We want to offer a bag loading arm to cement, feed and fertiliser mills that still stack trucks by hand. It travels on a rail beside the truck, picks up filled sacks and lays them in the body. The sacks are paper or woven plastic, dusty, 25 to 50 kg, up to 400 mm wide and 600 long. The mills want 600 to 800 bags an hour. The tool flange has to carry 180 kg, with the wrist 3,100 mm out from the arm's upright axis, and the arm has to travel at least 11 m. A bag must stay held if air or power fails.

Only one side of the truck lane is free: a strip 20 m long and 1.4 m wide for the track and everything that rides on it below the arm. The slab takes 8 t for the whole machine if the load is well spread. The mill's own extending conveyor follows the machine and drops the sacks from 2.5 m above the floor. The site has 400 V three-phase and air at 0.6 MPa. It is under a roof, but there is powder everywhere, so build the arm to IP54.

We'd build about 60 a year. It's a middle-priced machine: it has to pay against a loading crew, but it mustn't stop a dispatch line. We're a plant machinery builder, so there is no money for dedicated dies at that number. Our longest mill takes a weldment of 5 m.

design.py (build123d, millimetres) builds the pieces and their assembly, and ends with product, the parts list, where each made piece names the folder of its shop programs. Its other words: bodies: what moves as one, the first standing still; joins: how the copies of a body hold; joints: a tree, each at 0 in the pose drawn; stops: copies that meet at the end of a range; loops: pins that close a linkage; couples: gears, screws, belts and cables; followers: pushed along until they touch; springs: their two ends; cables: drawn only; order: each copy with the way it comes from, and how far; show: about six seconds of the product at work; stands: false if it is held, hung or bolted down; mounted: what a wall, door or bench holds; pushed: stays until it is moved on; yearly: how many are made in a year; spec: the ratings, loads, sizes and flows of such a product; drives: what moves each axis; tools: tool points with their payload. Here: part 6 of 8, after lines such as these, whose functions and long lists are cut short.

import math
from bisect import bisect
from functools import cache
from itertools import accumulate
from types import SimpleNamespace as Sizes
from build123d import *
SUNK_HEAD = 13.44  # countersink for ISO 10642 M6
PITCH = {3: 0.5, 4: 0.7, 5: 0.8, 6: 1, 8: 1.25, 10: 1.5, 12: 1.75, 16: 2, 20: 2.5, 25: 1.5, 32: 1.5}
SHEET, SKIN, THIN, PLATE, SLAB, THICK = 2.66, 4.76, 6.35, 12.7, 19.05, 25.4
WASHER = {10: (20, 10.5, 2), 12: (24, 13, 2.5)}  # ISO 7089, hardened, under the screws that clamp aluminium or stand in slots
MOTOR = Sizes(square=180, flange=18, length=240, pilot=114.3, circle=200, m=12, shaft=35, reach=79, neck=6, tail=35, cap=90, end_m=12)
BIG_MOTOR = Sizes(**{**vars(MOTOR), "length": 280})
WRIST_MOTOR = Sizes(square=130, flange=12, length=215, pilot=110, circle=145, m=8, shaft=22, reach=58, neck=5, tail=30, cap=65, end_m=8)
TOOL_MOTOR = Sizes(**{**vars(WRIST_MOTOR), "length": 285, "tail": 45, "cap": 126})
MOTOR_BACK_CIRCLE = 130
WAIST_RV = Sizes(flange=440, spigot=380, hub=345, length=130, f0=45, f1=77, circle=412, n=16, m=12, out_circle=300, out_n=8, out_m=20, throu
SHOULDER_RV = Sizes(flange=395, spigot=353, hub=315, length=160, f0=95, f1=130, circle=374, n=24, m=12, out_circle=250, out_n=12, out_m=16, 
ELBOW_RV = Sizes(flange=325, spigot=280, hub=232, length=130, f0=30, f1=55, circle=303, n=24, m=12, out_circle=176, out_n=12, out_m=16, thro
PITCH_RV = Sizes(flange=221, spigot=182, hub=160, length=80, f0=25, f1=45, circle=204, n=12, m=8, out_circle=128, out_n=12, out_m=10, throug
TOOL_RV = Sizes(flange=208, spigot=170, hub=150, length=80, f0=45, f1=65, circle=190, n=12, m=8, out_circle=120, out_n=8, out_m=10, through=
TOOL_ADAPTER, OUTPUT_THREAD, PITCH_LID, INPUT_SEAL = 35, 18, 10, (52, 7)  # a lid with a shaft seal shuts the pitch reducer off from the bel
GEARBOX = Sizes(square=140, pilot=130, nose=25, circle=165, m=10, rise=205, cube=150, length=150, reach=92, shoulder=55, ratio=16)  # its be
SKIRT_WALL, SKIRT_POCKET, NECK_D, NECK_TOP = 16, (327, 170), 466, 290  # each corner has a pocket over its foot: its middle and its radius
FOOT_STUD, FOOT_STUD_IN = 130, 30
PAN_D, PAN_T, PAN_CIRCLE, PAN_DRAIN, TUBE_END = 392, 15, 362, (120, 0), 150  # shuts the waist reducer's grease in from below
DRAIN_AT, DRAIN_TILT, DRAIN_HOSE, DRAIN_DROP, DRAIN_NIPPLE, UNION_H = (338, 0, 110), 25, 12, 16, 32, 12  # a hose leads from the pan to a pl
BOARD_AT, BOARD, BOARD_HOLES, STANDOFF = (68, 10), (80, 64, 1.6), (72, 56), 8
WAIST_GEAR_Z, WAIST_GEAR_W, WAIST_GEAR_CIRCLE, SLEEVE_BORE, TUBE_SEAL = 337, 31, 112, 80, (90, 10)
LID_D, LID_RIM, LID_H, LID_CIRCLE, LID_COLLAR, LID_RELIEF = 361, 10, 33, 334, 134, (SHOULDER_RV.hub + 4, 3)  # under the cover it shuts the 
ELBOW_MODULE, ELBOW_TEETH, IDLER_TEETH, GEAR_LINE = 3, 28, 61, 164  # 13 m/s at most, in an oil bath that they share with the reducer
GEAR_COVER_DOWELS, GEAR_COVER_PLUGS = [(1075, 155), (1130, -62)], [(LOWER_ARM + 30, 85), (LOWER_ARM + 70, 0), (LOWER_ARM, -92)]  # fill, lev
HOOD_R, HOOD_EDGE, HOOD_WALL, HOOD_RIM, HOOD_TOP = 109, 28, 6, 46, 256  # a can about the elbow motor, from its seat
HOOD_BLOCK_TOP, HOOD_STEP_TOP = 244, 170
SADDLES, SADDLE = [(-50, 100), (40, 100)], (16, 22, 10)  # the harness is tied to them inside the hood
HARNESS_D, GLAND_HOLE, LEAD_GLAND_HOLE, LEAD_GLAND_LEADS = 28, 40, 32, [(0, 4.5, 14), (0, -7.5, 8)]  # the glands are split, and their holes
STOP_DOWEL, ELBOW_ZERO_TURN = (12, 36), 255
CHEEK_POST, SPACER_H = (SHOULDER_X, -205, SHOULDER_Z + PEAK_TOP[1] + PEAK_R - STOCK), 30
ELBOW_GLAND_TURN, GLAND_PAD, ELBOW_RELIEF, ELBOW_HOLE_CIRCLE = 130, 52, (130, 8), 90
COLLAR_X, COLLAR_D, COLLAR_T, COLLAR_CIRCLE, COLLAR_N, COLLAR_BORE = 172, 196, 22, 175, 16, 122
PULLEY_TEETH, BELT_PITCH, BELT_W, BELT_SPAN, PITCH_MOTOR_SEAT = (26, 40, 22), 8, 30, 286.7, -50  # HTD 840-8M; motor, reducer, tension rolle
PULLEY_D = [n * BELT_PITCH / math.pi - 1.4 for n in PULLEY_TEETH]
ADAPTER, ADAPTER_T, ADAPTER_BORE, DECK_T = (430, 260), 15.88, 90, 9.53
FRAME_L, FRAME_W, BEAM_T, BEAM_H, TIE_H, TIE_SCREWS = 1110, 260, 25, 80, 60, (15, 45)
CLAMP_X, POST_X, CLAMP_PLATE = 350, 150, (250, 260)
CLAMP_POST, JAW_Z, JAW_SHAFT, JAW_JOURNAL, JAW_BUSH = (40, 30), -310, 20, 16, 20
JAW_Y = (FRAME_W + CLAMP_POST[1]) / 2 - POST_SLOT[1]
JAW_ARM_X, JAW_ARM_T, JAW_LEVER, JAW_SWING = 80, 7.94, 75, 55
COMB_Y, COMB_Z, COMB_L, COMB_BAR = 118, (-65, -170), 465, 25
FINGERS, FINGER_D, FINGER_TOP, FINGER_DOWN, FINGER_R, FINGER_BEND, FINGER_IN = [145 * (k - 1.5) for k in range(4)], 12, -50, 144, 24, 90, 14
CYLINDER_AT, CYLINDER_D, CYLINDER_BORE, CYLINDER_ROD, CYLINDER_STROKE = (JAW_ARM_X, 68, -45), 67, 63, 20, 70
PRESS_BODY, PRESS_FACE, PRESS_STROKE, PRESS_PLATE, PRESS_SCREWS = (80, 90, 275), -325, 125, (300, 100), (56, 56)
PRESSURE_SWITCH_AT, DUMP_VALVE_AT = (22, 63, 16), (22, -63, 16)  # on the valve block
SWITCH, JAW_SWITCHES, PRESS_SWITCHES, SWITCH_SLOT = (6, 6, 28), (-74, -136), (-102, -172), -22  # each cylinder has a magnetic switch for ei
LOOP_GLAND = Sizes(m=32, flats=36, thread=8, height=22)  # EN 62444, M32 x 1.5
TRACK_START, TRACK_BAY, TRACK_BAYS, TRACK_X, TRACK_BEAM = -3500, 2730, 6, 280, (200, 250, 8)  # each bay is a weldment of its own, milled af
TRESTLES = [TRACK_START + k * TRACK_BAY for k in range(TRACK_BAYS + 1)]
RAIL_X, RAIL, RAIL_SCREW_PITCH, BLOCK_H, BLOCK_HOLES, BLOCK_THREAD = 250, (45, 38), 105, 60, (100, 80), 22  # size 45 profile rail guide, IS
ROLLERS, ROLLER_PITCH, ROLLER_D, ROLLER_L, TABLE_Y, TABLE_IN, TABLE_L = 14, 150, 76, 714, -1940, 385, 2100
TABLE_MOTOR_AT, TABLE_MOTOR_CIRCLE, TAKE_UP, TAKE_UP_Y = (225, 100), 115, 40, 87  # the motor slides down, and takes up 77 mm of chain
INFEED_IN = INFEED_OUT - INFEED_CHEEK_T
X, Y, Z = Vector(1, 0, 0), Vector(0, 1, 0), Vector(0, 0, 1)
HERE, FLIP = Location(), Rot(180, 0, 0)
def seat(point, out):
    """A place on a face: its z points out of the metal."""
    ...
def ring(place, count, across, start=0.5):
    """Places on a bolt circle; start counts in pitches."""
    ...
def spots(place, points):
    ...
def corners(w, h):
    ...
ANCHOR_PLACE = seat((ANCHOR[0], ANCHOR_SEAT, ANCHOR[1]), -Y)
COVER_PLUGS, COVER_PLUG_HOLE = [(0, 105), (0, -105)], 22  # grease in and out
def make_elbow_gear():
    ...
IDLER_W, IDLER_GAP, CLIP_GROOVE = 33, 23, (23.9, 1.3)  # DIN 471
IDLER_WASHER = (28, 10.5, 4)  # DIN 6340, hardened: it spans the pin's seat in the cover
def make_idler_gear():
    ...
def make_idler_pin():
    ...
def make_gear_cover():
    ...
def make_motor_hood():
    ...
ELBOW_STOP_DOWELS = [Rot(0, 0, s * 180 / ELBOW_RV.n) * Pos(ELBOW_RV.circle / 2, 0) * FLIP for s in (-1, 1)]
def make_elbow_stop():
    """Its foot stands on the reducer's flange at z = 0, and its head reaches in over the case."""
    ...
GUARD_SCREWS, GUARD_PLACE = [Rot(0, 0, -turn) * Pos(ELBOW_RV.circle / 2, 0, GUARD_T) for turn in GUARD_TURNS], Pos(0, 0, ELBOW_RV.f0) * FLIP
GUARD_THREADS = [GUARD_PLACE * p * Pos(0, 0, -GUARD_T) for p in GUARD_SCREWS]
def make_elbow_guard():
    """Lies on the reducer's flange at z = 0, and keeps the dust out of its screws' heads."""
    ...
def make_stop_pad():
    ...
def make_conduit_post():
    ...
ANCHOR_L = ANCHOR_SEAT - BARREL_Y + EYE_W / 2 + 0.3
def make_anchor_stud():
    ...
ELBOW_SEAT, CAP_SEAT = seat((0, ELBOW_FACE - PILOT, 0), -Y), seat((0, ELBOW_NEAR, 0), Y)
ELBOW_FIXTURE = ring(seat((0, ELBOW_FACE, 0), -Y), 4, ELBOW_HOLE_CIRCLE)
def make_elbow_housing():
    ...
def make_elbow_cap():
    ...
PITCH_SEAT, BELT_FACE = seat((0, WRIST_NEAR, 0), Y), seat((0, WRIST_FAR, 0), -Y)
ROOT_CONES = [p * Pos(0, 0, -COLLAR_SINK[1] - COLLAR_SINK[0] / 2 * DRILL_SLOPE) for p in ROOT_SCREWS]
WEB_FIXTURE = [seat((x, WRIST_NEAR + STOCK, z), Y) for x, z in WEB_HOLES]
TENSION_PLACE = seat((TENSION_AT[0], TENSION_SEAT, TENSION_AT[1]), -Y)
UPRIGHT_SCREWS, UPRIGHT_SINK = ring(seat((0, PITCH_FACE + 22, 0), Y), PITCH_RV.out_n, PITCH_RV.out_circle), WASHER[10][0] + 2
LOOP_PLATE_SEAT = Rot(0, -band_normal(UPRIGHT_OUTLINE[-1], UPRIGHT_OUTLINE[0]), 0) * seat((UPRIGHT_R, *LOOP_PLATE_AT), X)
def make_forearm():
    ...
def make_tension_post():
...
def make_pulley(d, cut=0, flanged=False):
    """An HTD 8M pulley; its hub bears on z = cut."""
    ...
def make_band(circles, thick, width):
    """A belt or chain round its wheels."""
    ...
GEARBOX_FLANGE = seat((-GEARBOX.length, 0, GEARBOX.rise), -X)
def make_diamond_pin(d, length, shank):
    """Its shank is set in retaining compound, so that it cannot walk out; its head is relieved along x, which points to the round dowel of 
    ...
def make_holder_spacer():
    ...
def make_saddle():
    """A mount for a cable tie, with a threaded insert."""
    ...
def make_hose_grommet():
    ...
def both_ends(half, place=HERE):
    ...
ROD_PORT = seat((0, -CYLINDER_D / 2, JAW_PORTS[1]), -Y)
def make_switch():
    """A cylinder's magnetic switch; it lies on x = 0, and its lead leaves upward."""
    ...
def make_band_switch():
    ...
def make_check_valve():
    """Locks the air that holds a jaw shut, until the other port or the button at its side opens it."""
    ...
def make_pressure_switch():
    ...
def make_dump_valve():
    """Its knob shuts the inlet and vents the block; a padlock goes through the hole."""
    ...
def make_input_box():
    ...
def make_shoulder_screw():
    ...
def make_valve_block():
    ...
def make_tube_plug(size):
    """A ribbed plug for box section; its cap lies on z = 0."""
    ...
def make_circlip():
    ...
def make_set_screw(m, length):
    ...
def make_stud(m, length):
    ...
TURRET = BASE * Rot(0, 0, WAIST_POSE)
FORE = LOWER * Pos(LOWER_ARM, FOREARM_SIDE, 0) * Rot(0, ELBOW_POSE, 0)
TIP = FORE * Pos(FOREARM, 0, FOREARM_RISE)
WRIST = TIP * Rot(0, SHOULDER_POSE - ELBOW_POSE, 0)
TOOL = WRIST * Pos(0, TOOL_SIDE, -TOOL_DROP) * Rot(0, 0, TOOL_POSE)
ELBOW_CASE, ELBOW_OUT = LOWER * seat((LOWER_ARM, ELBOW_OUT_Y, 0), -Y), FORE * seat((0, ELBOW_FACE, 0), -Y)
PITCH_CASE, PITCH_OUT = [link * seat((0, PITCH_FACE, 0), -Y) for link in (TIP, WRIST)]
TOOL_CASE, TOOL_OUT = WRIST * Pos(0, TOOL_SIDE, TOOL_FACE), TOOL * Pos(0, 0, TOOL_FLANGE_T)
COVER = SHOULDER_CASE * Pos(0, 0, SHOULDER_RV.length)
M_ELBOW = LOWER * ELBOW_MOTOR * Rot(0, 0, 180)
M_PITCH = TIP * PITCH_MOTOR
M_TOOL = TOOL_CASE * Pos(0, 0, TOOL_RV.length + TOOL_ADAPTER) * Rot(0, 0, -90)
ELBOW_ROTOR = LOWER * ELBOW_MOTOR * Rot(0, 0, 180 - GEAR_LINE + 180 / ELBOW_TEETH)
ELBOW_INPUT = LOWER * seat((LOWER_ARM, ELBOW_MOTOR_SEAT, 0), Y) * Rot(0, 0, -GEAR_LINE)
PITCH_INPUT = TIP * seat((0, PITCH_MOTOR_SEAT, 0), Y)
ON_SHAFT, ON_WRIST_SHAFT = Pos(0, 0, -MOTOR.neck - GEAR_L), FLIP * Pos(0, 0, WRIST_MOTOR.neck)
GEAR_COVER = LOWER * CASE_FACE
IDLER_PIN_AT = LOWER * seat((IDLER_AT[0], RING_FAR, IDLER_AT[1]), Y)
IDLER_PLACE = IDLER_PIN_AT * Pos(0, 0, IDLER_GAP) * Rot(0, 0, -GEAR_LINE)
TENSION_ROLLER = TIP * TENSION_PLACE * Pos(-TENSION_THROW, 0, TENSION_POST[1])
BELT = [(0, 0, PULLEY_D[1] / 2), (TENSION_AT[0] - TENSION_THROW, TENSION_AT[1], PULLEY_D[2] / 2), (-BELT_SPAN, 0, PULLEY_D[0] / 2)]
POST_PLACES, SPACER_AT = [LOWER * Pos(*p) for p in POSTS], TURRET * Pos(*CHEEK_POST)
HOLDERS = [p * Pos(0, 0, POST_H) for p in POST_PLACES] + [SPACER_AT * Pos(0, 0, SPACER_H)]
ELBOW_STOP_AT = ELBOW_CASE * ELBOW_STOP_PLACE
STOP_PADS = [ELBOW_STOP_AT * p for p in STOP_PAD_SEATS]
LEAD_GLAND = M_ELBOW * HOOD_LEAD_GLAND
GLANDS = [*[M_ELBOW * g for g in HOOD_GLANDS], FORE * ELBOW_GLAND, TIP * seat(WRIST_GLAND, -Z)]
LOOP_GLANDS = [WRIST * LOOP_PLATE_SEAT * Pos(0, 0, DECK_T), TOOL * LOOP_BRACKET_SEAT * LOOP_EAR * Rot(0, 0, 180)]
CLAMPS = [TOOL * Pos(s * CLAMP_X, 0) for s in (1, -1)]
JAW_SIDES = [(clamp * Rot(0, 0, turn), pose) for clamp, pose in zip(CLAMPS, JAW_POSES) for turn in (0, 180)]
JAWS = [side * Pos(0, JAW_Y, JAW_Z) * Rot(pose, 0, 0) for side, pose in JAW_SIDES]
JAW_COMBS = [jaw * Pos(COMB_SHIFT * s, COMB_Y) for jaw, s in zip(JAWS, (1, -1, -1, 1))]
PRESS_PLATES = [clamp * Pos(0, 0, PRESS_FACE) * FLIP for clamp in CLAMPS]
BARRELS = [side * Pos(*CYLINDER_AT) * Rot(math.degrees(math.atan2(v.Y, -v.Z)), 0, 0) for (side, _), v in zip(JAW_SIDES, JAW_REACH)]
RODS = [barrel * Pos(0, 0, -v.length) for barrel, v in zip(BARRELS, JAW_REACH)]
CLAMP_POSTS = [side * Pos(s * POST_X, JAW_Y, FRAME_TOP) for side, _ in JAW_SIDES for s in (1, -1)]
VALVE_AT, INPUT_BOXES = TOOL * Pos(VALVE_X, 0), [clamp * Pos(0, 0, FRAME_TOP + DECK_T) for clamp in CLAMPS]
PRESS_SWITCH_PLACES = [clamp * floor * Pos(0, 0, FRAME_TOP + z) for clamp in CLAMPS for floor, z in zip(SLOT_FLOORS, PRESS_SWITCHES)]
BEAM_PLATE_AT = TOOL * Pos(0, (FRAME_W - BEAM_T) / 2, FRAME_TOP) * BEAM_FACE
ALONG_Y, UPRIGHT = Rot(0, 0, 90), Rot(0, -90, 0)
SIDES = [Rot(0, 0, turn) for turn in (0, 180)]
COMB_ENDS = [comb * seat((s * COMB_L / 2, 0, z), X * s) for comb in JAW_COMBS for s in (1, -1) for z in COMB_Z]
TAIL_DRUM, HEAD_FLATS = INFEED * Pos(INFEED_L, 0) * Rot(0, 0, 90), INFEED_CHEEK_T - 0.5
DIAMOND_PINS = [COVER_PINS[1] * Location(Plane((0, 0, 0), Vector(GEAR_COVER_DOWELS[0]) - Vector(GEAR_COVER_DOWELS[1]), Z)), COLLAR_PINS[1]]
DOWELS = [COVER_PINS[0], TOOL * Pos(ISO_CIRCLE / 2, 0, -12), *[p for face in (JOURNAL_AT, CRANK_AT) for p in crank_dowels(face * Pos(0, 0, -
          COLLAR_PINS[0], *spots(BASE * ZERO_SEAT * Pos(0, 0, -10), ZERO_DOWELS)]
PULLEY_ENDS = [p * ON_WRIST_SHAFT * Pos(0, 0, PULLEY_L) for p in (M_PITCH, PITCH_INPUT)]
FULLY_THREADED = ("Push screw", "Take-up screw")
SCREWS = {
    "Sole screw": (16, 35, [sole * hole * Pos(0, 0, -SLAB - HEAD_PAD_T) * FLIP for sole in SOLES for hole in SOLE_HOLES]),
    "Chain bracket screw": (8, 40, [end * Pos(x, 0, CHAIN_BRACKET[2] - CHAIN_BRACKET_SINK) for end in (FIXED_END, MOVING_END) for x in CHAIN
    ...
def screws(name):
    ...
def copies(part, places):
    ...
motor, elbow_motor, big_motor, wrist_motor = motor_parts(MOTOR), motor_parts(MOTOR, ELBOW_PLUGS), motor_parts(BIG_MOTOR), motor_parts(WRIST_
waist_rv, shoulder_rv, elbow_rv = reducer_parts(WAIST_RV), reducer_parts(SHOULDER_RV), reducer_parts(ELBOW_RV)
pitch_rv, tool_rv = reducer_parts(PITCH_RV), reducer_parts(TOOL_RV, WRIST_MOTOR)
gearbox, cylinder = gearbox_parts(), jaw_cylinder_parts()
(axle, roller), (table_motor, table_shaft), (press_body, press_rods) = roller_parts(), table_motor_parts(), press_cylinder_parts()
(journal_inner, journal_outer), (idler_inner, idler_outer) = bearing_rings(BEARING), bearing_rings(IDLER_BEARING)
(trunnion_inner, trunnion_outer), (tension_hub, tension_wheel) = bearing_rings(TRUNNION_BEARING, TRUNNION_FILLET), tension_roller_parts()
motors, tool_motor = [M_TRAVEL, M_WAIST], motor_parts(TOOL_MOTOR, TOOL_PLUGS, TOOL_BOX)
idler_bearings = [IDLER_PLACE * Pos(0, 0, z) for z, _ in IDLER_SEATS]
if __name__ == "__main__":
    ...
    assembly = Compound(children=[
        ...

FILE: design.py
        TURRET * ANCHOR_PLACE * make_anchor_stud(),  # Anchor stud-1
        TURRET * ANCHOR_PLACE * Pos(0, 0, ANCHOR_L) * make_ring(60, 21, 6),  # Anchor washer-1
        ELBOW_CASE * elbow_rv.case,  # Elbow reducer case-1
        ELBOW_OUT * elbow_rv.output,  # Elbow reducer output-1
        *copies(elbow_rv.bearing, [ELBOW_CASE * Pos(0, 0, z) for z in bearing_places(ELBOW_RV)]),  # Elbow main bearing
        ELBOW_CASE * Pos(0, 0, 10) * elbow_rv.seal,  # Elbow lip seal-1
        ELBOW_CASE * Rot(0, 0, GEAR_LINE) * make_input_shaft(ELBOW_RV, MOTOR, *ELBOW_SHAFT),  # Elbow reducer input-1
        ELBOW_CASE * GUARD_PLACE * make_elbow_guard(),  # Elbow guard-1
        *copies(make_sunk_screw(6, 25, SUNK_HEAD), [ELBOW_CASE * GUARD_PLACE * p for p in GUARD_SCREWS]),  # Guard screw
        ELBOW_STOP_AT * make_elbow_stop(),  # Elbow stop-1
        *copies(make_stop_pad(), STOP_PADS),  # Stop pad
        *copies(make_pin(*STOP_DOWEL), [ELBOW_STOP_AT * p * Pos(0, 0, -STOP_DOWEL[1] / 2) for p in ELBOW_STOP_DOWELS]),  # Stop dowel
        M_ELBOW * elbow_motor.case,  # Elbow motor case-1
        ELBOW_ROTOR * elbow_motor.rotor,  # Elbow motor rotor-1
        M_ELBOW * elbow_motor.brake,  # Elbow motor brake-1
        M_ELBOW * elbow_motor.encoder,  # Elbow motor encoder-1
        *copies(make_elbow_gear(), [ELBOW_ROTOR * ON_SHAFT, ELBOW_INPUT * ON_SHAFT]),  # Elbow gear
        IDLER_PLACE * make_idler_gear(),  # Idler gear-1
        *copies(idler_inner, idler_bearings),  # Idler bearing inner
        *copies(idler_outer, idler_bearings),  # Idler bearing outer
        IDLER_PIN_AT * make_idler_pin(),  # Idler pin-1
        IDLER_PIN_AT * Pos(0, 0, IDLER_GAP + IDLER_W) * make_circlip(),  # Idler circlip-1
        IDLER_PIN_AT * FLIP * Pos(0, 0, PLATE) * make_ring(*IDLER_WASHER),  # Idler pin washer-1
        GEAR_COVER * make_gear_cover(),  # Gear cover-1
        *copies(make_pin(10, 24), DOWELS),  # Dowel
        *copies(make_diamond_pin(10, 24, 10), DIAMOND_PINS),  # Diamond pin
        *copies(make_plug(10, 9, 14, 10), spots(COVER * Pos(0, 0, LID_H), COVER_PLUGS)),  # Grease plug
        *copies(make_plug(10, 9, 14, 10), spots(GEAR_COVER * Pos(0, 0, PLATE), GEAR_COVER_PLUGS)),  # Oil plug
        FORE * CAP_SEAT * Pos(0, 0, 4) * make_plug(10, 9, 14, 10),  # Cap plug-1
        M_ELBOW * make_motor_hood(),  # Motor hood-1
        *copies(make_saddle(), [p * FLIP for p in spots(M_ELBOW * Pos(0, 0, HOOD_BLOCK_TOP - HOOD_WALL), SADDLES)]),  # Harness saddle
        *copies(make_stud(10, 28), [p * Pos(0, 0, 17) for p in POST_PLACES]),  # Post stud
        *copies(make_conduit_post(), POST_PLACES),  # Conduit post
        SPACER_AT * make_holder_spacer(),  # Holder spacer-1
        *copies(make_conduit_holder(), HOLDERS),  # Conduit holder
        *copies(make_gland(GLAND_HOLE, [(0, 0, HARNESS_D)]), GLANDS),  # Conduit gland
        LEAD_GLAND * make_gland(LEAD_GLAND_HOLE, LEAD_GLAND_LEADS),  # Lead gland-1
        FORE * make_elbow_housing(),  # Elbow housing-1
        *copies(make_set_screw(12, 12), [FORE * p * Pos(0, 0, -ELBOW_RELIEF[1] - 1) for p in ELBOW_FIXTURE]),  # Floor plug
        FORE * CAP_SEAT * make_elbow_cap(),  # Elbow cap-1
        TIP * make_forearm(),  # Forearm-1
        *copies(make_collar_washer(), [TIP * p for p in ROOT_CONES]),  # Collar washer
        PITCH_CASE * pitch_rv.case,  # Pitch reducer case-1
        PITCH_OUT * pitch_rv.output,  # Pitch reducer output-1
        *copies(pitch_rv.bearing, [PITCH_CASE * Pos(0, 0, z) for z in bearing_places(PITCH_RV)]),  # Pitch main bearing
        PITCH_CASE * Pos(0, 0, 10) * pitch_rv.seal,  # Pitch lip seal-1
        PITCH_CASE * make_input_shaft(PITCH_RV, WRIST_MOTOR, *PITCH_SHAFT),  # Pitch reducer input-1
        PITCH_CASE * Pos(0, 0, PITCH_RV.length + PITCH_LID - INPUT_SEAL[1]) * make_ring(INPUT_SEAL[0] + 0.3, PITCH_RV.bore - 1.3, INPUT_SEAL[1]),  # Pitch input seal-1
        M_PITCH * wrist_motor.case,  # Wrist motor case-1
        M_PITCH * wrist_motor.rotor,  # Wrist motor rotor-1
        M_PITCH * wrist_motor.brake,  # Wrist motor brake-1
        M_PITCH * wrist_motor.encoder,  # Wrist motor encoder-1
        M_TOOL * tool_motor.case,  # Tool motor case-1
        M_TOOL * tool_motor.rotor,  # Tool motor rotor-1
        M_TOOL * tool_motor.brake,  # Tool motor brake-1
        M_TOOL * tool_motor.encoder,  # Tool motor encoder-1
        M_PITCH * ON_WRIST_SHAFT * make_pulley(PULLEY_D[0], flanged=True),  # Motor pulley-1
        PITCH_INPUT * ON_WRIST_SHAFT * make_pulley(PULLEY_D[1], PULLEY_CUT),  # Reducer pulley-1
        *copies(make_ring(30, 8.4, 5), PULLEY_ENDS),  # Pulley washer
        PITCH_INPUT * ON_WRIST_SHAFT * Pos(0, 0, BELT_Z) * make_band(BELT, 3, BELT_W),  # Pitch belt-1
        TIP * TENSION_PLACE * make_tension_post(),  # Tension post-1
        TENSION_ROLLER * tension_hub,  # Tension hub-1
        TENSION_ROLLER * tension_wheel,  # Tension wheel-1
        *copies(make_set_screw(8, 10), [TIP * p * Pos(0, 0, -2) for p in WEB_FIXTURE]),  # Web plug
        TIP * BELT_FACE * make_belt_cover(),  # Belt cover-1
        WRIST * make_tool_housing(),  # Tool housing-1
        *copies(make_ring(*WASHER[10]), [WRIST * p for p in UPRIGHT_SCREWS]),  # Pitch output washer
        TOOL_CASE * tool_rv.case,  # Tool reducer case-1
        TOOL_OUT * tool_rv.output,  # Tool reducer output-1
        *copies(tool_rv.bearing, [TOOL_CASE * Pos(0, 0, z) for z in bearing_places(TOOL_RV)]),  # Tool main bearing
        TOOL_CASE * Pos(0, 0, 10) * tool_rv.seal,  # Tool lip seal-1
        TOOL_CASE * Rot(0, 0, -90) * make_input_gear(TOOL_RV, WRIST_MOTOR, TOOL_RV.length + TOOL_ADAPTER - WRIST_MOTOR.neck),  # Tool reducer input-1
        TOOL * make_tool_flange(),  # Tool flange-1
        *copies(make_set_screw(10, 10), [p * Pos(0, 0, -1) for p in (TOOL_CASE * TOOL_FILL, TOOL * TOOL_DRAIN)]),  # Tool plug
        TOOL * Pos(0, 0, FRAME_TOP) * make_adapter_plate(),  # Adapter plate-1
        TOOL * make_centring_ring(),  # Centring ring-1
        *copies(make_frame_beam(), [TOOL * side * Pos(0, (FRAME_W - BEAM_T) / 2, FRAME_TOP) for side in SIDES]),  # Frame beam
        BEAM_PLATE_AT * make_beam_plate(),  # Beam plate-1
        *copies(make_frame_tie(), [TOOL * Pos(x, 0, FRAME_TOP) for x in END_TIE_XS + POST_XS]),  # Frame tie
        *copies(make_clamp_plate(), [c * Pos(0, 0, FRAME_TOP) for c in CLAMPS]),  # Clamp plate
        *copies(make_hose_grommet(), [p for c in CLAMPS for p in spots(c * Pos(0, 0, FRAME_TOP + DECK_T), CLAMP_AIR_HOLES)]),  # Hose grommet
        *copies(make_clamp_post(), CLAMP_POSTS),  # Clamp post
        *copies(make_flanged_bush(JAW_JOURNAL, JAW_BUSH, 25, 26, 2), [side * seat((s * (POST_X - CLAMP_POST[0] / 2), JAW_Y, JAW_Z), X * -s) for side, _ in JAW_SIDES for s in (1, -1)]),  # Jaw bush
        *copies(make_jaw_shaft(), [jaw * seat((0, 0, 0), X) for jaw in JAWS]),  # Jaw shaft
        *copies(make_jaw_arm(), [jaw * seat((s * JAW_ARM_X - JAW_ARM_T / 2, 0, 0), X) for jaw in JAWS for s in (1, -1)]),  # Jaw arm
        *copies(make_comb_bar(), [comb * Pos(-COMB_L / 2, 0, z) for comb in JAW_COMBS for z in COMB_Z]),  # Comb bar
        *copies(make_tube_plug((COMB_BAR, COMB_BAR, 2)), COMB_ENDS),  # Comb plug
        *copies(make_finger(), [comb * Pos(x, 0, FINGER_TOP) * ALONG_Y for comb in JAW_COMBS for x in FINGERS]),  # Finger
        *copies(cylinder.bracket, [side * Pos(*CYLINDER_AT) for side, _ in JAW_SIDES]),  # Cylinder bracket
        *copies(cylinder.barrel, BARRELS),  # Jaw cylinder
        *copies(cylinder.rod, RODS),  # Jaw cylinder rod
        *copies(make_band_switch(), [barrel * Pos(0, 0, z) for barrel in BARRELS for z in JAW_SWITCHES]),  # Jaw switch
        *copies(make_check_valve(), [barrel * ROD_PORT for barrel in BARRELS]),  # Check valve
        *copies(make_shoulder_screw(), [rod * seat((-12, 0, 0), -X) for rod in RODS]),  # Clevis screw
        *copies(press_body, [c * Pos(0, 0, FRAME_TOP) for c in CLAMPS]),  # Press cylinder
        *copies(press_rods, [c * Pos(0, 0, FRAME_TOP) for c in CLAMPS]),  # Press cylinder rod
        *copies(make_switch(), PRESS_SWITCH_PLACES),  # Press switch
        *copies(make_press_plate(), PRESS_PLATES),  # Press plate
        VALVE_AT * make_valve_block(),  # Valve block-1
        VALVE_AT * Pos(*PRESSURE_SWITCH_AT) * make_pressure_switch(),  # Pressure switch-1
        VALVE_AT * Pos(*DUMP_VALVE_AT) * make_dump_valve(),  # Dump valve-1
        WRIST * LOOP_PLATE_SEAT * make_loop_plate(),  # Loop plate-1
        TOOL * LOOP_BRACKET_SEAT * make_loop_bracket(),  # Loop bracket-1
        *copies(make_loop_gland(), LOOP_GLANDS),  # Loop gland
        *copies(make_input_box(), INPUT_BOXES),  # Input box
        *copies(make_sunk_screw(6, 16, SUNK_HEAD), [p for c in PRESS_PLATES for p in spots(c * Pos(0, 0, THIN), corners(*PRESS_SCREWS))]),  # Press plate screw
        *screws("Sole screw"),  # Sole screw
        *screws("Chain bracket screw"),  # Chain bracket screw
        *screws("Header screw"),  # Header screw
        *screws("Rail screw"),  # Rail screw
        *screws("Rack screw"),  # Rack screw
        *screws("Block screw"),  # Block screw
        *screws("Gearbox screw"),  # Gearbox screw
        *screws("Slide screw"),  # Slide screw
        *screws("Push screw"),  # Push screw
        *screws("Leg screw"),  # Leg screw
        *screws("Table screw"),  # Table screw
        *screws("Axle screw"),  # Axle screw
        *screws("Sensor rail screw"),  # Sensor rail screw
        *screws("Sensor holder screw"),  # Sensor holder screw
        *screws("Side cover screw"),  # Side cover screw
        *screws("Snub screw"),  # Snub screw
        *screws("Guide screw"),  # Guide screw
        *screws("Table motor screw"),  # Table motor screw
        *screws("Drum screw"),  # Drum screw
        *screws("Take-up screw"),  # Take-up screw
        *screws("Zero block screw"),  # Zero block screw
        *screws("Dog screw"),  # Dog screw
        *screws("Waist stop screw"),  # Waist stop screw
        *screws("Pan screw"),  # Pan screw
        *screws("Connector plate screw"),  # Connector plate screw
        *screws("Socket screw"),  # Socket screw
        *screws("Board screw"),  # Board screw
        *screws("Waist case screw"),  # Waist case screw
        *screws("Waist output screw"),  # Waist output screw
        *screws("Waist gear screw"),  # Waist gear screw
        *screws("Motor screw"),  # Motor screw
        *screws("Shaft end screw"),  # Shaft end screw
        *screws("Shoulder case screw"),  # Shoulder case screw
        *screws("Shoulder output screw"),  # Shoulder output screw
        *screws("Shoulder input screw"),  # Shoulder input screw
        *screws("Shoulder lid screw"),  # Shoulder lid screw
        *screws("Shoulder motor screw"),  # Shoulder motor screw
        *screws("Name plate screw"),  # Name plate screw
        *screws("Crank screw"),  # Crank screw
        *screws("Trunnion screw"),  # Trunnion screw
        *screws("Retainer screw"),  # Retainer screw
        *screws("Anchor screw"),  # Anchor screw
        *screws("Piston screw"),  # Piston screw
        *screws("Barrel cap screw"),  # Barrel cap screw
        *screws("Elbow stop screw"),  # Elbow stop screw
        *screws("Elbow case screw"),  # Elbow case screw
        *screws("Elbow output screw"),  # Elbow output screw
        *screws("Idler pin screw"),  # Idler pin screw
        *screws("Gear cover screw"),  # Gear cover screw
        *screws("Hood screw"),  # Hood screw
        *screws("Saddle screw"),  # Saddle screw
        *screws("Collar screw"),  # Collar screw
        *screws("Wrist case screw"),  # Wrist case screw
        *screws("Wrist motor screw"),  # Wrist motor screw
        *screws("Pulley screw"),  # Pulley screw
        *screws("Tension screw"),  # Tension screw
        *screws("Belt cover screw"),  # Belt cover screw
        *screws("Pitch output screw"),  # Pitch output screw
        *screws("Tool input screw"),  # Tool input screw
        *screws("Tool flange screw"),  # Tool flange screw
        *screws("Gripper screw"),  # Gripper screw
        *screws("Adapter screw"),  # Adapter screw
        *screws("End tie screw"),  # End tie screw
        *screws("Post screw"),  # Post screw
        *screws("Clamp plate screw"),  # Clamp plate screw
        *screws("Press cylinder screw"),  # Press cylinder screw
        *screws("Bracket screw"),  # Bracket screw
        *screws("Valve screw"),  # Valve screw
        *screws("Loop screw"),  # Loop screw
        *screws("Input box screw"),  # Input box screw
        *screws("Beam plate screw"),  # Beam plate screw
    ])

# ---------------------------------------------------------------- the product
YELLOW, CREAM, DARK, GREY = "#f6dc28 paint", "#ecebd9 paint", "#2b2d2c paint", "#9a9d9c paint"
IRON, CAST_AL, S235, S355, C45, AL, STAINLESS = "ductile iron", "aluminium A356", "mild steel S235", "structural steel S355", "steel C45", "aluminium 6061-T6", "stainless steel 304"
GEAR_STEEL, BLACK = "case-hardening steel 16MnCr5", "blackened steel"

MADE = {
    (S355, DARK): ["Column", "Column tie", "Head beam", "Track beam", "Rail bed", "Rack bed", "Long beam", "Rear beam", "Rear post", "Tow arm"],
    (S235, DARK): ["Column foot", "Head pad", "Sole plate", "Chain trough", "Glide bar", "End plate", "Table girder", "Trough hanger", "Deck sheet", "Beam cap", "Block pad", "Drive plate", "Gearbox slide",
                   "Tow plate", "Infeed bed", "Drum bracket"],
    (S235, GREY): ["Roller side", "Loop bracket"],
    (S355, CREAM): ["Cross beam", "Portal leg", "Portal slant", "Portal header", "Portal rail"],
    (S235, CREAM): ["Push lug", "Leg seat", "Leg foot", "Portal side", "Portal top", "Infeed stand", "Infeed tie", "Infeed cheek", "Guide post", "Bag guide"],
    (S235, "#e9d579 paint"): ["Chain cap"],
    (IRON, YELLOW): ["Base", "Turret", "Lower arm", "Elbow housing"],
    (CAST_AL, YELLOW): ["Shoulder cover", "Motor hood", "Forearm", "Tool housing"],
    (AL, YELLOW): ["Belt cover", "Elbow guard"],
    (S235, YELLOW): ["Connector plate", "Gear cover"],
    (S355, YELLOW): ["Crank", "Bearing retainer", "Trunnion ring", "Barrel head", "Barrel", "Barrel cap"],
    (GEAR_STEEL, "steel"): ["Waist gear", "Waist pinion", "Elbow gear", "Idler gear"],
    (C45, BLACK): ["Cable tube", "Journal", "Anchor stud", "Idler pin", "Piston", "Rod eye", "Conduit post", "Trunnion plate"],
    ("alloy steel 42CrMo4", BLACK): ["Tool flange", "Stop dog", "Dog rod"],
    ("alloy steel 42CrMo4", YELLOW): ["Elbow stop"],
    ("hardened shaft steel", "chrome"): ["Balancer rod"],
    ("spring steel", BLACK): ["Outer spring", "Middle spring", "Inner spring"],
    ("acetal (POM)", "white plastic"): ["Outer sleeve", "Middle sleeve", "Inner sleeve"],
    ("acetal (POM)", "black plastic"): ["Chain guide"],
    ("aluminium 6063-T6", "aluminium"): ["Crush tube"],
    (AL, "#26242b paint"): ["Elbow cap", "Name plate", "Side cover"],
    (AL, "aluminium"): ["Adapter plate", "Frame beam", "Frame tie", "Clamp plate", "Clamp post", "Press plate", "Waist pan", "Shoulder lid", "Centring ring", "Sensor rail", "Tension post", "Stop pad", "Beam plate", "Loop plate"],
    (STAINLESS, "stainless steel"): ["Jaw shaft", "Jaw arm", "Comb bar", "Finger"],
    ("rubber NBR", "black rubber"): ["Connector gasket"],
    (C45, GREY): ["Zero block"],
    ("FR4", "green plastic"): ["Battery board"],
}
PAINTED_OVER = ["Elbow stop screw", "Elbow case screw", "Collar screw", "Gear cover screw", "Belt cover screw", "Hood screw", "Saddle screw", "Guide screw", "Barrel cap screw"]
SERVO = "AC servo motor 400 V {} with shaft seal, 24 V brake and absolute encoder"
M55, M75, M20 = SERVO.format("5.5 kW 35 N m, 180 flange,"), SERVO.format("7.5 kW 48 N m, 180 flange,"), SERVO.format("2 kW 9.6 N m, 130 flange,")
GUIDE = "linear guide 45, butt-jointed lengths with holes at 105, with three flange blocks with scrapers, double seals and oil cartridges"
RACK_SET, PLANETARY = "rack set module 4, butt-jointed lengths, with splined pinion of 24 teeth and felt pinion of 17 on its axle", "right-angle planetary gearbox 140, 16:1, with shaft DIN 5480 W 40"
JAW_CYLINDER, PRESS_CYLINDER = "air cylinder 63 x 70 with magnetic piston, pivot bracket and rod clevis", "guided air cylinder 50 x 125 with two magnetic sensors 24 V"
TENSIONER, TRUNNION_RACES = "eccentric tension roller HTD 8M, 22 teeth", "sealed double-row tapered roller bearing 49 x 84 x 48"
PITCH_UNIT = "cycloidal reducer 125 class, 102.17:1, sealed and greased, with input shaft"
ROLLER, TABLE_MOTOR, SNUB = "conveyor roller 76 x 714 with 08B sprocket", "gear motor 400 V 370 W 150 rpm with brake and 08B sprocket", "idler sprocket 08B with ball bearing and hub"
DRUM_MOTOR, TAIL_IDLER, END_IDLER = "drum motor 113 x 520, 400 V 370 W 0.6 m/s, with brake", "idler drum 113 x 520 with ball bearings and flatted axle", "idler drum 113 x 750 with ball bearings and tapped axle"


def xyz(v):
    return [round(c, 3) for c in (v.position if isinstance(v, Location) else v)]


def way(place, axis=Z):
    return [round(c, 6) for c in (place * Pos(axis)).position - place.position]


def thread(places, m, depth, male=False, pitch=None):
    return [{"male": male, "d": m, "pitch": pitch or PITCH[m], "from": xyz(p), "to": xyz(p * Pos(0, 0, -depth))} for p in places]


def bought(name, grams, finish="steel", threads=None, **more):
    return {"bought": name, "grams": grams, "finish": finish, **({"threads": threads} if threads else {}), **more}


def motor_pieces(name, unit, m, kg):
    back = thread(ring(Pos(0, 0, m.length - m.tail), 4, MOTOR_BACK_CIRCLE), 6, 14) if m.square > MOTOR_BACK_CIRCLE else None
    return {f"{name} case": bought(unit, 620 * kg, "black paint", back), f"{name} rotor": bought(unit, 270 * kg, threads=thread([FLIP * Pos(0, 0, m.reach)], m.end_m, 30)),
            f"{name} brake": bought(unit, 100 * kg, BLACK), f"{name} encoder": bought(unit, 10 * kg, "red plastic")}


def reducer_pieces(name, unit, r, kg, input_grams, case=None, inside=None, finish=YELLOW):
    output = None if r.through else thread(ring(FLIP, r.out_n, r.out_circle), r.out_m, OUTPUT_THREAD + 4)
    return {f"{name} reducer case": bought(unit, 300 * kg, finish, case), f"{name} reducer output": bought(unit, 672 * kg - input_grams, BLACK, output), f"{name} reducer input": bought(unit, input_grams, threads=inside),
            f"{name} main bearing": bought(unit, 13 * kg), f"{name} lip seal": bought(unit, 2 * kg, "brown rubber")}


def shaft_end(m, shoulder, length):
    return thread([Pos(0, 0, shoulder + length)], m.end_m, 30)


PIECES = {
    **{name: {"folder": name.lower().replace(" ", "_"), "material": material, "finish": finish} for (material, finish), names in MADE.items() for name in names},
    **{name: {"bought": f"ISO{4017 if name in FULLY_THREADED else 4762} M{m}x{length}", "finish": YELLOW if name in PAINTED_OVER else BLACK} for name, (m, length, _) in SCREWS.items()},
    **motor_pieces("Motor", f"{M55}, the encoder safety-rated", MOTOR, 27), **motor_pieces("Elbow motor", f"{M55}, angled sockets and plugs", MOTOR, 27.3),
    **motor_pieces("Shoulder motor", M75, BIG_MOTOR, 33), **motor_pieces("Wrist motor", M20, WRIST_MOTOR, 9.5),
    **motor_pieces("Tool motor", f"{M20}, high inertia, with connector box and side-entry plugs", TOOL_MOTOR, 13),
    **reducer_pieces("Waist", "hollow cycloidal reducer 320 class, 35.6:1", WAIST_RV, 80, 8000, thread(ring(Pos(0, 0, WAIST_RV.length), 8, PAN_CIRCLE), 8, 20),
                     thread(ring(FLIP * Pos(0, 0, -SLEEVE_TOP), 6, WAIST_GEAR_CIRCLE), 8, 20), finish=BLACK),
    **reducer_pieces("Shoulder", "cycloidal reducer 700 class, 203:1", SHOULDER_RV, 102, 2900, thread(ring(Pos(0, 0, SHOULDER_RV.length), 8, LID_CIRCLE), 8, 18), finish=BLACK),
    **reducer_pieces("Elbow", "cycloidal reducer 500 class, 192.75:1, for oil, with input shaft, two dowel holes and three M6 threads", ELBOW_RV, 57, 2300, thread(GUARD_THREADS, 6, 14), shaft_end(MOTOR, *ELBOW_SHAFT)),
    **reducer_pieces("Pitch", PITCH_UNIT, PITCH_RV, 17, 900, inside=shaft_end(WRIST_MOTOR, *PITCH_SHAFT), finish=BLACK), "Pitch input seal": bought(PITCH_UNIT, 15, "brown rubber", material="rubber FKM"),
    **reducer_pieces("Tool", "cycloidal reducer 100 class, 81:1, with motor flange and M10 grease port", TOOL_RV, 15.5, 650,
                     thread(ring(Pos(0, 0, TOOL_RV.length + TOOL_ADAPTER), 4, WRIST_MOTOR.circle), 8, 20) + thread([TOOL_FILL], 10, 16), finish="steel"),
    "Collar washer": bought("hardened spherical washer DIN 6319 C, 8.4 x 17", 2.5, YELLOW),
    "Pitch output washer": {"bought": "ISO7089 M10", "finish": BLACK},
    "Guide rail": bought(GUIDE, 170000),
    "Guide block": bought(GUIDE, 2800, threads=thread(spots(Pos(0, 0, BLOCK_H), corners(*BLOCK_HOLES)), 12, BLOCK_THREAD)),
    "Rack": bought(RACK_SET, 146000, BLACK),
    "Rack pinion": bought(RACK_SET, 1700),
    "Felt pinion axle": bought(RACK_SET, 90, threads=thread([HERE], 10, 9, True)),
    "Felt pinion": bought(RACK_SET, 60, "#8c8a80 plastic"),
    "Lubricator": bought("automatic grease cartridge 125 cm3 with M10 nozzle", 230, "clear", thread([HERE], 10, 8, True)),
    "Rail strip": bought("self-adhesive steel cover strip for a size 45 rail, from the roll", 1650, "stainless steel", flexible=True),
    "Deck belting": bought("PVC conveyor belting 420 x 2, from the roll", 16500, "#8f9493 plastic"),
    "Slide washer": {"bought": "ISO7089 M12", "finish": BLACK},
    "Push nut": {"bought": "ISO4032 M10"},
    "Gearbox case": bought(PLANETARY, 21000, "black paint", thread(ring(FLIP, 4, GEARBOX.circle), GEARBOX.m, 22) + thread(ring(GEARBOX_FLANGE, 4, MOTOR.circle), MOTOR.m, 26)),
    "Gearbox output": bought(PLANETARY, 4800, threads=thread([FLIP * Pos(0, 0, GEARBOX.reach - 1)], 12, 30)),
    "Gearbox input": bought(PLANETARY, 1900),
    "Chain bracket": bought("end bracket with strain relief for a gliding energy chain 190 x 40, radius 200", 420, "black plastic", material="PA6-GF30"),
    "Chain bracket nut": {"bought": "ISO4032 M8"},
    "Header washer": bought("large washer 13 x 37 x 3", 22),
    "Track buffer": bought("polyurethane buffer 80 x 100 with M16 stud", 620, "#c9962c plastic", thread([HERE], 16, 16, True)),
    "Shoulder stop": bought("polyurethane buffer 63 x 40 with M10 stud", 190, "black plastic", thread([HERE], 10, 16, True)),
    "Head beam plug": bought("ribbed plug for box section 150 x 150", 125, "black plastic", material="LDPE"),
    "Cross beam plug": bought("ribbed plug for box section 100 x 100", 60, "black plastic", material="LDPE"),
    "Rear beam plug": bought("ribbed plug for box section 120 x 100", 75, "black plastic", material="LDPE"),
    "Glide bar plug": bought("ribbed plug for box section 40 x 40", 8, "black plastic", material="LDPE"),
    "Comb plug": bought("ribbed plug for square tube 25 x 25", 2, "black plastic", material="LDPE"),
    "Portal grommet": bought("slit membrane grommet 150", 190, "black rubber", material="rubber EPDM"),
    "Tube grommet": bought("slit cable plug 62", 30, "black rubber", material="rubber EPDM"),
    "Hose grommet": bought("open grommet 44", 7, "black rubber", material="rubber EPDM"),
    "Earth stud": bought("earthing stud M8", 25, "brass", thread([HERE], 8, 16, True)),
    "Earth washer": bought("serrated lock washer DIN 6798 A 8.4", 1),
    "Earth nut": {"bought": "ISO4032 M8", "finish": "brass"},
    "Stop button": bought("emergency stop button 22 mm, two opening contacts, 24 V", 70, "#5a1414 plastic", thread([HERE], 22, 16, True, 1)),
    "Stop button nut": bought("ring nut M22 x 1", 2, "black plastic", thread([Pos(0, 0, 5)], 22, 5, pitch=1)),
    "Table nut": {"bought": "ISO4032 M10"},
    "Roller axle": bought(ROLLER, 1900, threads=thread([Pos(0, 0, TABLE_IN), FLIP * Pos(0, 0, TABLE_IN)], 8, 22)),
    "Roller": bought(ROLLER, 4500, "zinc steel"),
    "Roller chain": bought("roller chain 08B-1 with connecting link", 2900, BLACK),
    "Table motor": bought(TABLE_MOTOR, 12000, DARK, thread(ring(FLIP, 4, TABLE_MOTOR_CIRCLE), 8, 18)),
    "Table motor shaft": bought(TABLE_MOTOR, 1100),
    "Drum motor axle": bought(DRUM_MOTOR, 9500, threads=thread(both_ends(INFEED_IN + HEAD_FLATS), 12, 28)),
    "Drum motor shell": bought(DRUM_MOTOR, 5500, BLACK),
    "Tail drum axle": bought(TAIL_IDLER, 4500),
    "Tail drum": bought(TAIL_IDLER, 5200, "zinc steel"),
    "End drum axle": bought(END_IDLER, 5900, threads=thread(both_ends(TABLE_IN), 12, 28)),
    "End drum": bought(END_IDLER, 7100, "zinc steel"),
    "Drum washer": bought("shaft end washer 13 x 70 x 6", 175, BLACK),
    "Infeed belt": bought("green nitrile conveyor belt 500 x 3, 2160 long, spliced in place", 3900, "#66796a plastic", material="rubber NBR"),
    "Snub hub": bought(SNUB, 55, threads=thread([FLIP], 10, 22)),
    "Snub sprocket": bought(SNUB, 115, BLACK),
    "Sensor holder": bought("angled holder for M18 sensors", 90, "black paint"),
    "Photocell": bought("diffuse photoelectric sensor M18, 300 mm, 24 V", 60, "black plastic", thread([HERE], 18, 25, True, 1)),
    "Photocell nut": bought("lock nut M18 x 1", 7, "nickel", thread([Pos(0, 0, 4)], 18, 4, pitch=1)),
    "Base stud": {"bought": f"ROD M20x{FOOT_STUD}", "finish": BLACK},
    "Base washer": {"bought": "ISO7089 M20", "finish": BLACK},
    "Base nut": {"bought": "ISO4032 M20", "finish": BLACK},
    "Socket": bought("modular heavy-duty connector size 24B, keyed, six 70 A 1000 V modules: bulkhead housing with its hood latched on", 850, GREY),
    "Signal socket": bought("modular heavy-duty connector size 24B, keyed, three four-pole 40 A 690 V modules and three of 25 signal contacts: bulkhead housing with its hood latched on", 750, GREY),
    "Air coupling": bought("air bulkhead coupling M16", 60, "brass", thread([HERE], 16, 14, True, 1)),
    "Air coupling nut": bought("lock nut M16 x 1", 5, "brass", thread([Pos(0, 0, 5)], 16, 5, pitch=1)),
    "Neck plug": {"bought": "ISO4026 M10x10", "finish": BLACK},
    "Drain plug": {"bought": "ISO4026 M10x10", "finish": BLACK},
    "Drain elbow": bought("swivel elbow M10 with hose nipple", 35, "brass", thread([HERE], 10, 9, True)),
    "Drain union": bought("wall union M16 with hose nipple and M10 port", 60, "brass", thread([HERE], 16, SKIRT_WALL, True) + thread([Pos(0, 0, UNION_H)], 10, UNION_H + 2)),
    "Skirt seal": bought("self-adhesive closed-cell EPDM foam strip 30 x 22", 26, "black rubber", material="foam"),
    "Round pin": bought("locating pin DIN 6321 B 20", 75),
    "Flattened pin": bought("locating pin DIN 6321 C 20", 55),
    "Stop dowel": bought("hardened dowel pin ISO 8734 12 x 36", 32),
    "Holder spacer": bought("hexagon spacer M10 x 30, male and female", 70, BLACK, thread([HERE], 10, 15, True) + thread([Pos(0, 0, SPACER_H)], 10, 20)),
    "Harness saddle": bought("cable tie mount with M6 insert", 5, "black plastic", thread([FLIP], 6, 7.5)),
    "Mouth bush": bought("cable bush for a tube of 62", 12, "black plastic", material="PA6"),
    "Fill plug": {"bought": "ISO4026 M10x10", "finish": YELLOW},
    "Web plug": {"bought": "ISO4026 M8x10", "finish": YELLOW},
    "Tool plug": {"bought": "ISO4026 M10x10", "finish": BLACK},
    "Board standoff": bought("hexagon spacer M3 x 8, male and female", 1.5, "brass", thread([HERE], 3, 4, True) + thread([Pos(0, 0, STANDOFF)], 3, STANDOFF - 1.5)),
    "Tube seal": bought("shaft seal 70 x 90 x 10", 45, "black rubber", material="rubber NBR"),
    "Shaft end washer": bought("shaft end washer 13 x 48 x 5", 66, BLACK),
    "Anchor washer": bought("shaft end washer 21 x 60 x 6", 117, BLACK),
    "Idler circlip": bought("circlip DIN 471, 25 x 1.2", 2, BLACK, material="spring steel", flexible=True),
    "Idler pin washer": bought("hardened washer DIN 6340, 10.5 x 28 x 4", 17, BLACK),
    "Pulley washer": bought("shaft end washer 8.4 x 30 x 5", 25, BLACK),
    "Large window plug": bought("blanking plug 60", 25, "black rubber", material="rubber EPDM"),
    "Small window plug": bought("blanking plug 48", 18, "black rubber", material="rubber EPDM"),
    "Journal bearing inner": bought("ball bearing 6024-2RS", 800),
    "Journal bearing outer": bought("ball bearing 6024-2RS", 1300),
    "Idler bearing inner": {"bought": "BEARING 6205"},
    "Idler bearing outer": {"bought": "BEARING 6205"},
    "Trunnion bearing inner": bought(TRUNNION_RACES, 380),
    "Trunnion bearing outer": bought(TRUNNION_RACES, 720),
    "Rod bush": bought("self-lubricating bronze bush 25 x 32 x 40", 110, "bronze", material="phosphor bronze"),
    "Eye bush": bought("self-lubricating bronze bush 40 x 46 x 36", 128, "bronze", material="phosphor bronze"),
    "Jaw bush": bought("flanged self-lubricating bronze bush 16 x 20 x 27", 30, "bronze", material="phosphor bronze"),
    "Barrel breather": bought("breather cap M16", 120, "black plastic", thread([HERE], 16, 12, True)),
    "Rod stud": {"bought": "ROD M16x50"},
    "Post stud": {"bought": "ROD M10x28"},
    "Dowel": {"bought": "ISO2338 10x24"},
    "Diamond pin": bought("diamond locating pin 10 x 24, hardened and ground", 12),
    **{name: bought("screw plug M10", 14, threads=thread([HERE], 10, 9, True)) for name in ("Grease plug", "Oil plug", "Cap plug")},
    "Conduit holder": bought("hinged conduit holder 28 with M10 stud", 55, "black plastic", thread([HERE], 10, 15, True)),
    "Conduit gland": bought("split push-in gland 40 for a harness of 28", 20, "black rubber", material="TPE"),
    "Lead gland": bought("split push-in gland 32 for leads of 14 and 8", 18, "black rubber", material="TPE"),
    "Loop gland": bought("brass cable gland M32 x 1.5 with strain relief and a slit two-hole insert for 8 and 12", 85, "nickel", thread([HERE], LOOP_GLAND.m, LOOP_GLAND.thread, True)),
    "Floor plug": {"bought": "ISO4026 M12x12", "finish": BLACK},
    "Motor pulley": bought("flanged timing pulley HTD 8M, 26 teeth, bore 22", 850),
    "Reducer pulley": bought("timing pulley HTD 8M, 40 teeth, bore 22", 1900),
    "Tension hub": bought(TENSIONER, 260),
    "Tension wheel": bought(TENSIONER, 240),
    "Pitch belt": bought("timing belt HTD 840-8M-30", 140, "black rubber", material="rubber CR"),
    "Cylinder bracket": bought(JAW_CYLINDER, 150, BLACK, thread([Pos(x, 0, FRAME_TOP - CYLINDER_AT[2]) for x in (-15, 15)], 8, 13)),
    "Jaw cylinder": bought(JAW_CYLINDER, 950, "black paint", thread([ROD_PORT], 12, 10)),
    "Jaw switch": bought("magnetic cylinder sensor 24 V on a band clip", 20, "black plastic"),
    "Jaw cylinder rod": bought(JAW_CYLINDER, 520, threads=thread([seat((15, 0, 0), X)], 8, 10)),
    "Clevis screw": bought("shoulder screw ISO 7379 10 x 16", 22, BLACK, thread([Pos(0, 0, -16.3)], 8, 10.7, True)),
    "Press cylinder": bought(PRESS_CYLINDER, 3200, "#b4b4ac paint", thread(spots(HERE, corners(*PRESS_SCREWS)), 8, 22)),
    "Press cylinder rod": bought(PRESS_CYLINDER, 1250, threads=thread(spots(FLIP * Pos(0, 0, FRAME_TOP - PRESS_FACE), corners(*PRESS_SCREWS)), 6, 15)),
    "Press switch": bought(PRESS_CYLINDER, 8, "black plastic"),
    "Press plate screw": {"bought": "ISO10642 M6x16", "finish": BLACK},
    "Guard screw": {"bought": "ISO10642 M6x25", "finish": YELLOW},
    "Valve block": bought("valve island with bus node, four 5/2 impulse valves 24 V, inlet check valve and two sandwich regulators", 900, "black plastic", thread(spots(HERE, [PRESSURE_SWITCH_AT, DUMP_VALVE_AT]), 10, 11)),
    "Pressure switch": bought("electronic pressure sensor 1 MPa, 24 V, switching at 0.5 MPa", 45, "nickel", thread([HERE], 10, 8, True)),
    "Dump valve": bought("lockable 3/2 shut-off and exhaust cartridge for the valve island", 50, "red plastic", thread([HERE], 10, 8, True)),
    "Check valve": bought("pilot-operated check valve with manual release", 45, "nickel", thread([HERE], 12, 8, True)),
    "Input box": bought("bus input box IP67, 24 V, six M8 sockets", 130, "black plastic"),
}


def each(name, first=None, last=None):
    """Copies first to last of a piece; with one number, that many; for a screw, all."""
    first, last = (1, len(SCREWS[name][2])) if first is None else (1, first) if last is None else (first, last)
    return [f"{name}-{k}" for k in range(first, last + 1)]


def one(*names):
    return [f"{name}-1" for name in names]


def every(*names):
    return [copy for name in names for copy in each(name)]


def stator(name, k=1):
    return [f"{name} {part}-{k}" for part in ("case", "brake", "encoder")]


def housing(name):
    return one(f"{name} reducer case", f"{name} lip seal") + each(f"{name} main bearing", 2)


def jaw_weldment(k):
    return [f"Jaw shaft-{k}", *each("Jaw arm", 2 * k - 1, 2 * k), *each("Comb bar", 2 * k - 1, 2 * k), *each("Finger", 4 * k - 3, 4 * k), *each("Comb plug", 4 * k - 3, 4 * k)]


JAW_NUMBERS, ROLLER_NUMBERS, TRESTLE_NUMBERS, BAY_NUMBERS = range(1, 5), range(1, ROLLERS + 1), range(1, len(TRESTLES) + 1), range(1, TRACK_BAYS + 1)
BODIES = {
    "track": one("Track beam"),
    "carriage": [*each("Guide block", 6), *each("Block pad", 6), *each("Long beam", 2), *each("Beam cap", 4), *each("Cross beam", 3), *each("Cross beam plug", 6), *each("Leg seat", 4), *each("Leg foot", 4),
                 *one("Rear beam", "Tow arm", "Tow plate", "End drum axle", "Infeed tie", "Infeed bed", "Drum motor axle", "Tail drum axle", "Infeed belt"), *every("Drum screw", "Take-up screw"),
                 *[copy for name in ("Rear beam plug", "Rear post", "Drum bracket", "Infeed stand", "Infeed cheek", "Bag guide", "Drum washer") for copy in each(name, 2)],
                 *each("Guide post", 4), *each("Push lug", 3), *each("Push nut", 3),
                 *each("Portal leg", 4), *each("Portal slant", 4), *one("Portal grommet", "Header washer", "Header screw"),
                 *each("Portal header", 2), *each("Portal rail", 2), *each("Portal side", 2), *each("Stop button", 2), *each("Stop button nut", 2), *each("Neck plug", 2),
                 *each("Table girder", 2), *each("Roller side", 2), *each("Table nut", 10),
                 *each("Roller axle", ROLLERS), *each("Chain cap", ROLLERS), *each("Snub hub", 2), *each("Sensor rail", 2), *each("Sensor holder", 2), *each("Photocell", 2), *each("Photocell nut", 2),
                 *each("Base stud", 8), *each("Base washer", 8), *each("Base nut", 8), *one("Socket", "Signal socket"), *each("Board standoff", 4), *stator("Motor"), *each("Motor screw", 4), *housing("Waist"),
                 *one("Drive plate", "Gearbox case", "Portal top", "Roller chain", "Chain guide", "Table motor", "Base", "Zero block", "Waist pan", "Drain elbow", "Drain union", "Drain plug", "Dog rod"),
                 *one("Gearbox slide", "Push screw", "Felt pinion axle", "Lubricator", "Round pin", "Flattened pin", "Side cover"),
                 *each("Slide washer", 4), *each("Skirt seal", 4), *every("Slide screw", "Side cover screw"),
                 "Tube seal-2", *each("Crush tube", 2), *each("Dowel", 8, 9), *every("Dog screw", "Pan screw"),
                 *one("Connector plate", "Connector gasket", "Air coupling", "Air coupling nut", "Earth stud", "Earth washer", "Earth nut", "Battery board"),
                 *every("Sensor rail screw", "Sensor holder screw", "Snub screw", "Guide screw"), "Chain bracket-2", *each("Chain bracket screw", 3, 4),
                 *every("Block screw", "Gearbox screw", "Leg screw", "Table screw", "Axle screw", "Table motor screw", "Zero block screw", "Connector plate screw", "Socket screw", "Board screw", "Waist case screw")],
    "stop dog": one("Stop dog"),
    "travel pinion": [*one("Rack pinion", "Gearbox output"), "Shaft end washer-4", "Shaft end screw-4"],
    "travel rotor": one("Motor rotor", "Gearbox input"),
    "felt pinion": one("Felt pinion"),
    "table shaft": one("Table motor shaft"),
    "head drum": one("Drum motor shell"),
    "tail drum": one("Tail drum"),
    "end drum": one("End drum"),
    **{f"snub {k}": [f"Snub sprocket-{k}"] for k in (1, 2)},
    **{f"roller {k}": [f"Roller-{k}"] for k in ROLLER_NUMBERS},
    "turret": [*one("Turret", "Waist reducer output", "Cable tube", "Tube grommet", "Name plate", "Shoulder lid", "Shoulder cover", "Journal bearing outer", "Anchor stud", "Anchor washer", "Mouth bush", "Waist stop screw"),
               *each("Shoulder stop", 4), *each("Grease plug", 2), *each("Fill plug", 2),
               "Holder spacer-1", "Conduit holder-3", *stator("Motor", 2), *stator("Shoulder motor"), *each("Motor screw", 5, 8), *housing("Shoulder"),
               *every("Waist output screw", "Shoulder case screw", "Shoulder lid screw", "Shoulder motor screw", "Name plate screw", "Anchor screw")],
    "waist gear": [*one("Waist reducer input", "Waist gear", "Tube seal"), *every("Waist gear screw")],
    "waist rotor": ["Motor rotor-2", *one("Waist pinion", "Shaft end washer", "Shaft end screw")],
    "lower arm": [*one("Lower arm", "Shoulder reducer output", "Journal", "Journal bearing inner", "Crank", "Trunnion bearing outer", "Gear cover", "Idler pin", "Idler circlip", "Idler pin washer", "Motor hood"),
                  *one("Large window plug", "Small window plug"), *each("Idler bearing inner", 2), *one("Dowel", "Diamond pin"), *each("Dowel", 3, 6), *each("Oil plug", 3), *each("Post stud", 2), *each("Conduit post", 2),
                  *each("Conduit holder", 2), *each("Conduit gland", 2), *stator("Elbow motor"), *each("Motor screw", 9, 12), *housing("Elbow"),
                  *one("Lead gland", "Elbow stop", "Elbow guard", "Bearing retainer"), *each("Guard screw", 3), *each("Stop pad", 2), *each("Stop dowel", 2), *each("Harness saddle", 2), *every("Elbow stop screw", "Retainer screw", "Saddle screw"),
                  *every("Shoulder output screw", "Crank screw", "Elbow case screw", "Idler pin screw", "Gear cover screw", "Hood screw")],
    "shoulder rotor": one("Shoulder motor rotor", "Shoulder reducer input", "Shoulder input screw"),
    "barrel": one("Barrel head", "Barrel", "Barrel cap", "Barrel breather", "Trunnion ring", "Trunnion bearing inner", "Trunnion plate", "Rod bush", "Outer sleeve", "Inner sleeve", "Outer spring", "Middle spring", "Inner spring")
    + every("Trunnion screw", "Barrel cap screw"),
    "balancer rod": one("Balancer rod", "Piston", "Piston screw", "Rod stud", "Rod eye", "Eye bush", "Middle sleeve"),
    "elbow rotor": ["Elbow motor rotor-1", "Elbow gear-1", "Shaft end washer-2", "Shaft end screw-2"],
    "elbow idler": ["Idler gear-1", *each("Idler bearing outer", 2)],
    "elbow input": ["Elbow reducer input-1", "Elbow gear-2", "Shaft end washer-3", "Shaft end screw-3"],
    "forearm": [*one("Elbow housing", "Elbow reducer output", "Elbow cap", "Forearm", "Pitch belt", "Belt cover", "Pitch input seal"), *each("Conduit gland", 3, 4),
                *each("Floor plug", 4), *each("Collar washer", COLLAR_N), "Dowel-7", "Diamond pin-2",
                *one("Cap plug", "Tension post", "Tension hub", "Tension screw"), *each("Web plug", 4),
                *stator("Wrist motor"), *each("Wrist motor screw", 4), *housing("Pitch"), *each("Wrist case screw", 12), *every("Elbow output screw", "Collar screw", "Belt cover screw")],
    "pitch rotor": one("Wrist motor rotor", "Motor pulley", "Pulley washer", "Pulley screw"),
    "tension wheel": one("Tension wheel"),
    "pitch input": ["Pitch reducer input-1", "Reducer pulley-1", "Pulley washer-2", "Pulley screw-2"],
    "wrist": [*one("Tool housing", "Pitch reducer output"), *stator("Tool motor"), *each("Wrist motor screw", 5, 8), *housing("Tool"), *each("Wrist case screw", 13, 24),
              *each("Pitch output washer", PITCH_RV.out_n), *every("Pitch output screw"), *one("Loop plate", "Loop gland", "Tool plug"), *each("Loop screw", 2)],
    "tool rotor": ["Tool motor rotor-1", "Tool reducer input-1", "Tool input screw-1"],
    "gripper": [*one("Tool flange", "Tool reducer output", "Adapter plate", "Centring ring", "Valve block"), "Dowel-2", "Tool plug-2", *each("Frame beam", 2), *each("Frame tie", 6), *each("Clamp plate", 2), *each("Clamp post", 8),
                *each("Hose grommet", 4), *each("Jaw bush", 8), *each("Cylinder bracket", 4), *each("Press cylinder", 2), *each("Press switch", 4), *each("Input box", 2),
                *one("Pressure switch", "Dump valve", "Beam plate", "Loop bracket"), "Loop gland-2", *each("Loop screw", 3, 4), *every("Input box screw", "Beam plate screw"),
                *every("Tool flange screw", "Gripper screw", "Adapter screw", "End tie screw", "Post screw", "Clamp plate screw", "Press cylinder screw", "Bracket screw", "Valve screw")],
    **{f"jaw {k}": jaw_weldment(k) for k in JAW_NUMBERS},
    **{f"jaw cylinder {k}": [f"Jaw cylinder-{k}", f"Check valve-{k}", *each("Jaw switch", 2 * k - 1, 2 * k)] for k in JAW_NUMBERS},
    **{f"jaw rod {k}": [f"Jaw cylinder rod-{k}", f"Clevis screw-{k}"] for k in JAW_NUMBERS},
    **{f"press {k}": [f"Press cylinder rod-{k}", f"Press plate-{k}", *each("Press plate screw", 4 * k - 3, 4 * k)] for k in (1, 2)},
}


def joined(how, pairs):
    return [[f"{a}-{i}", f"{b}-{j}", how] for a, i, b, j in pairs]
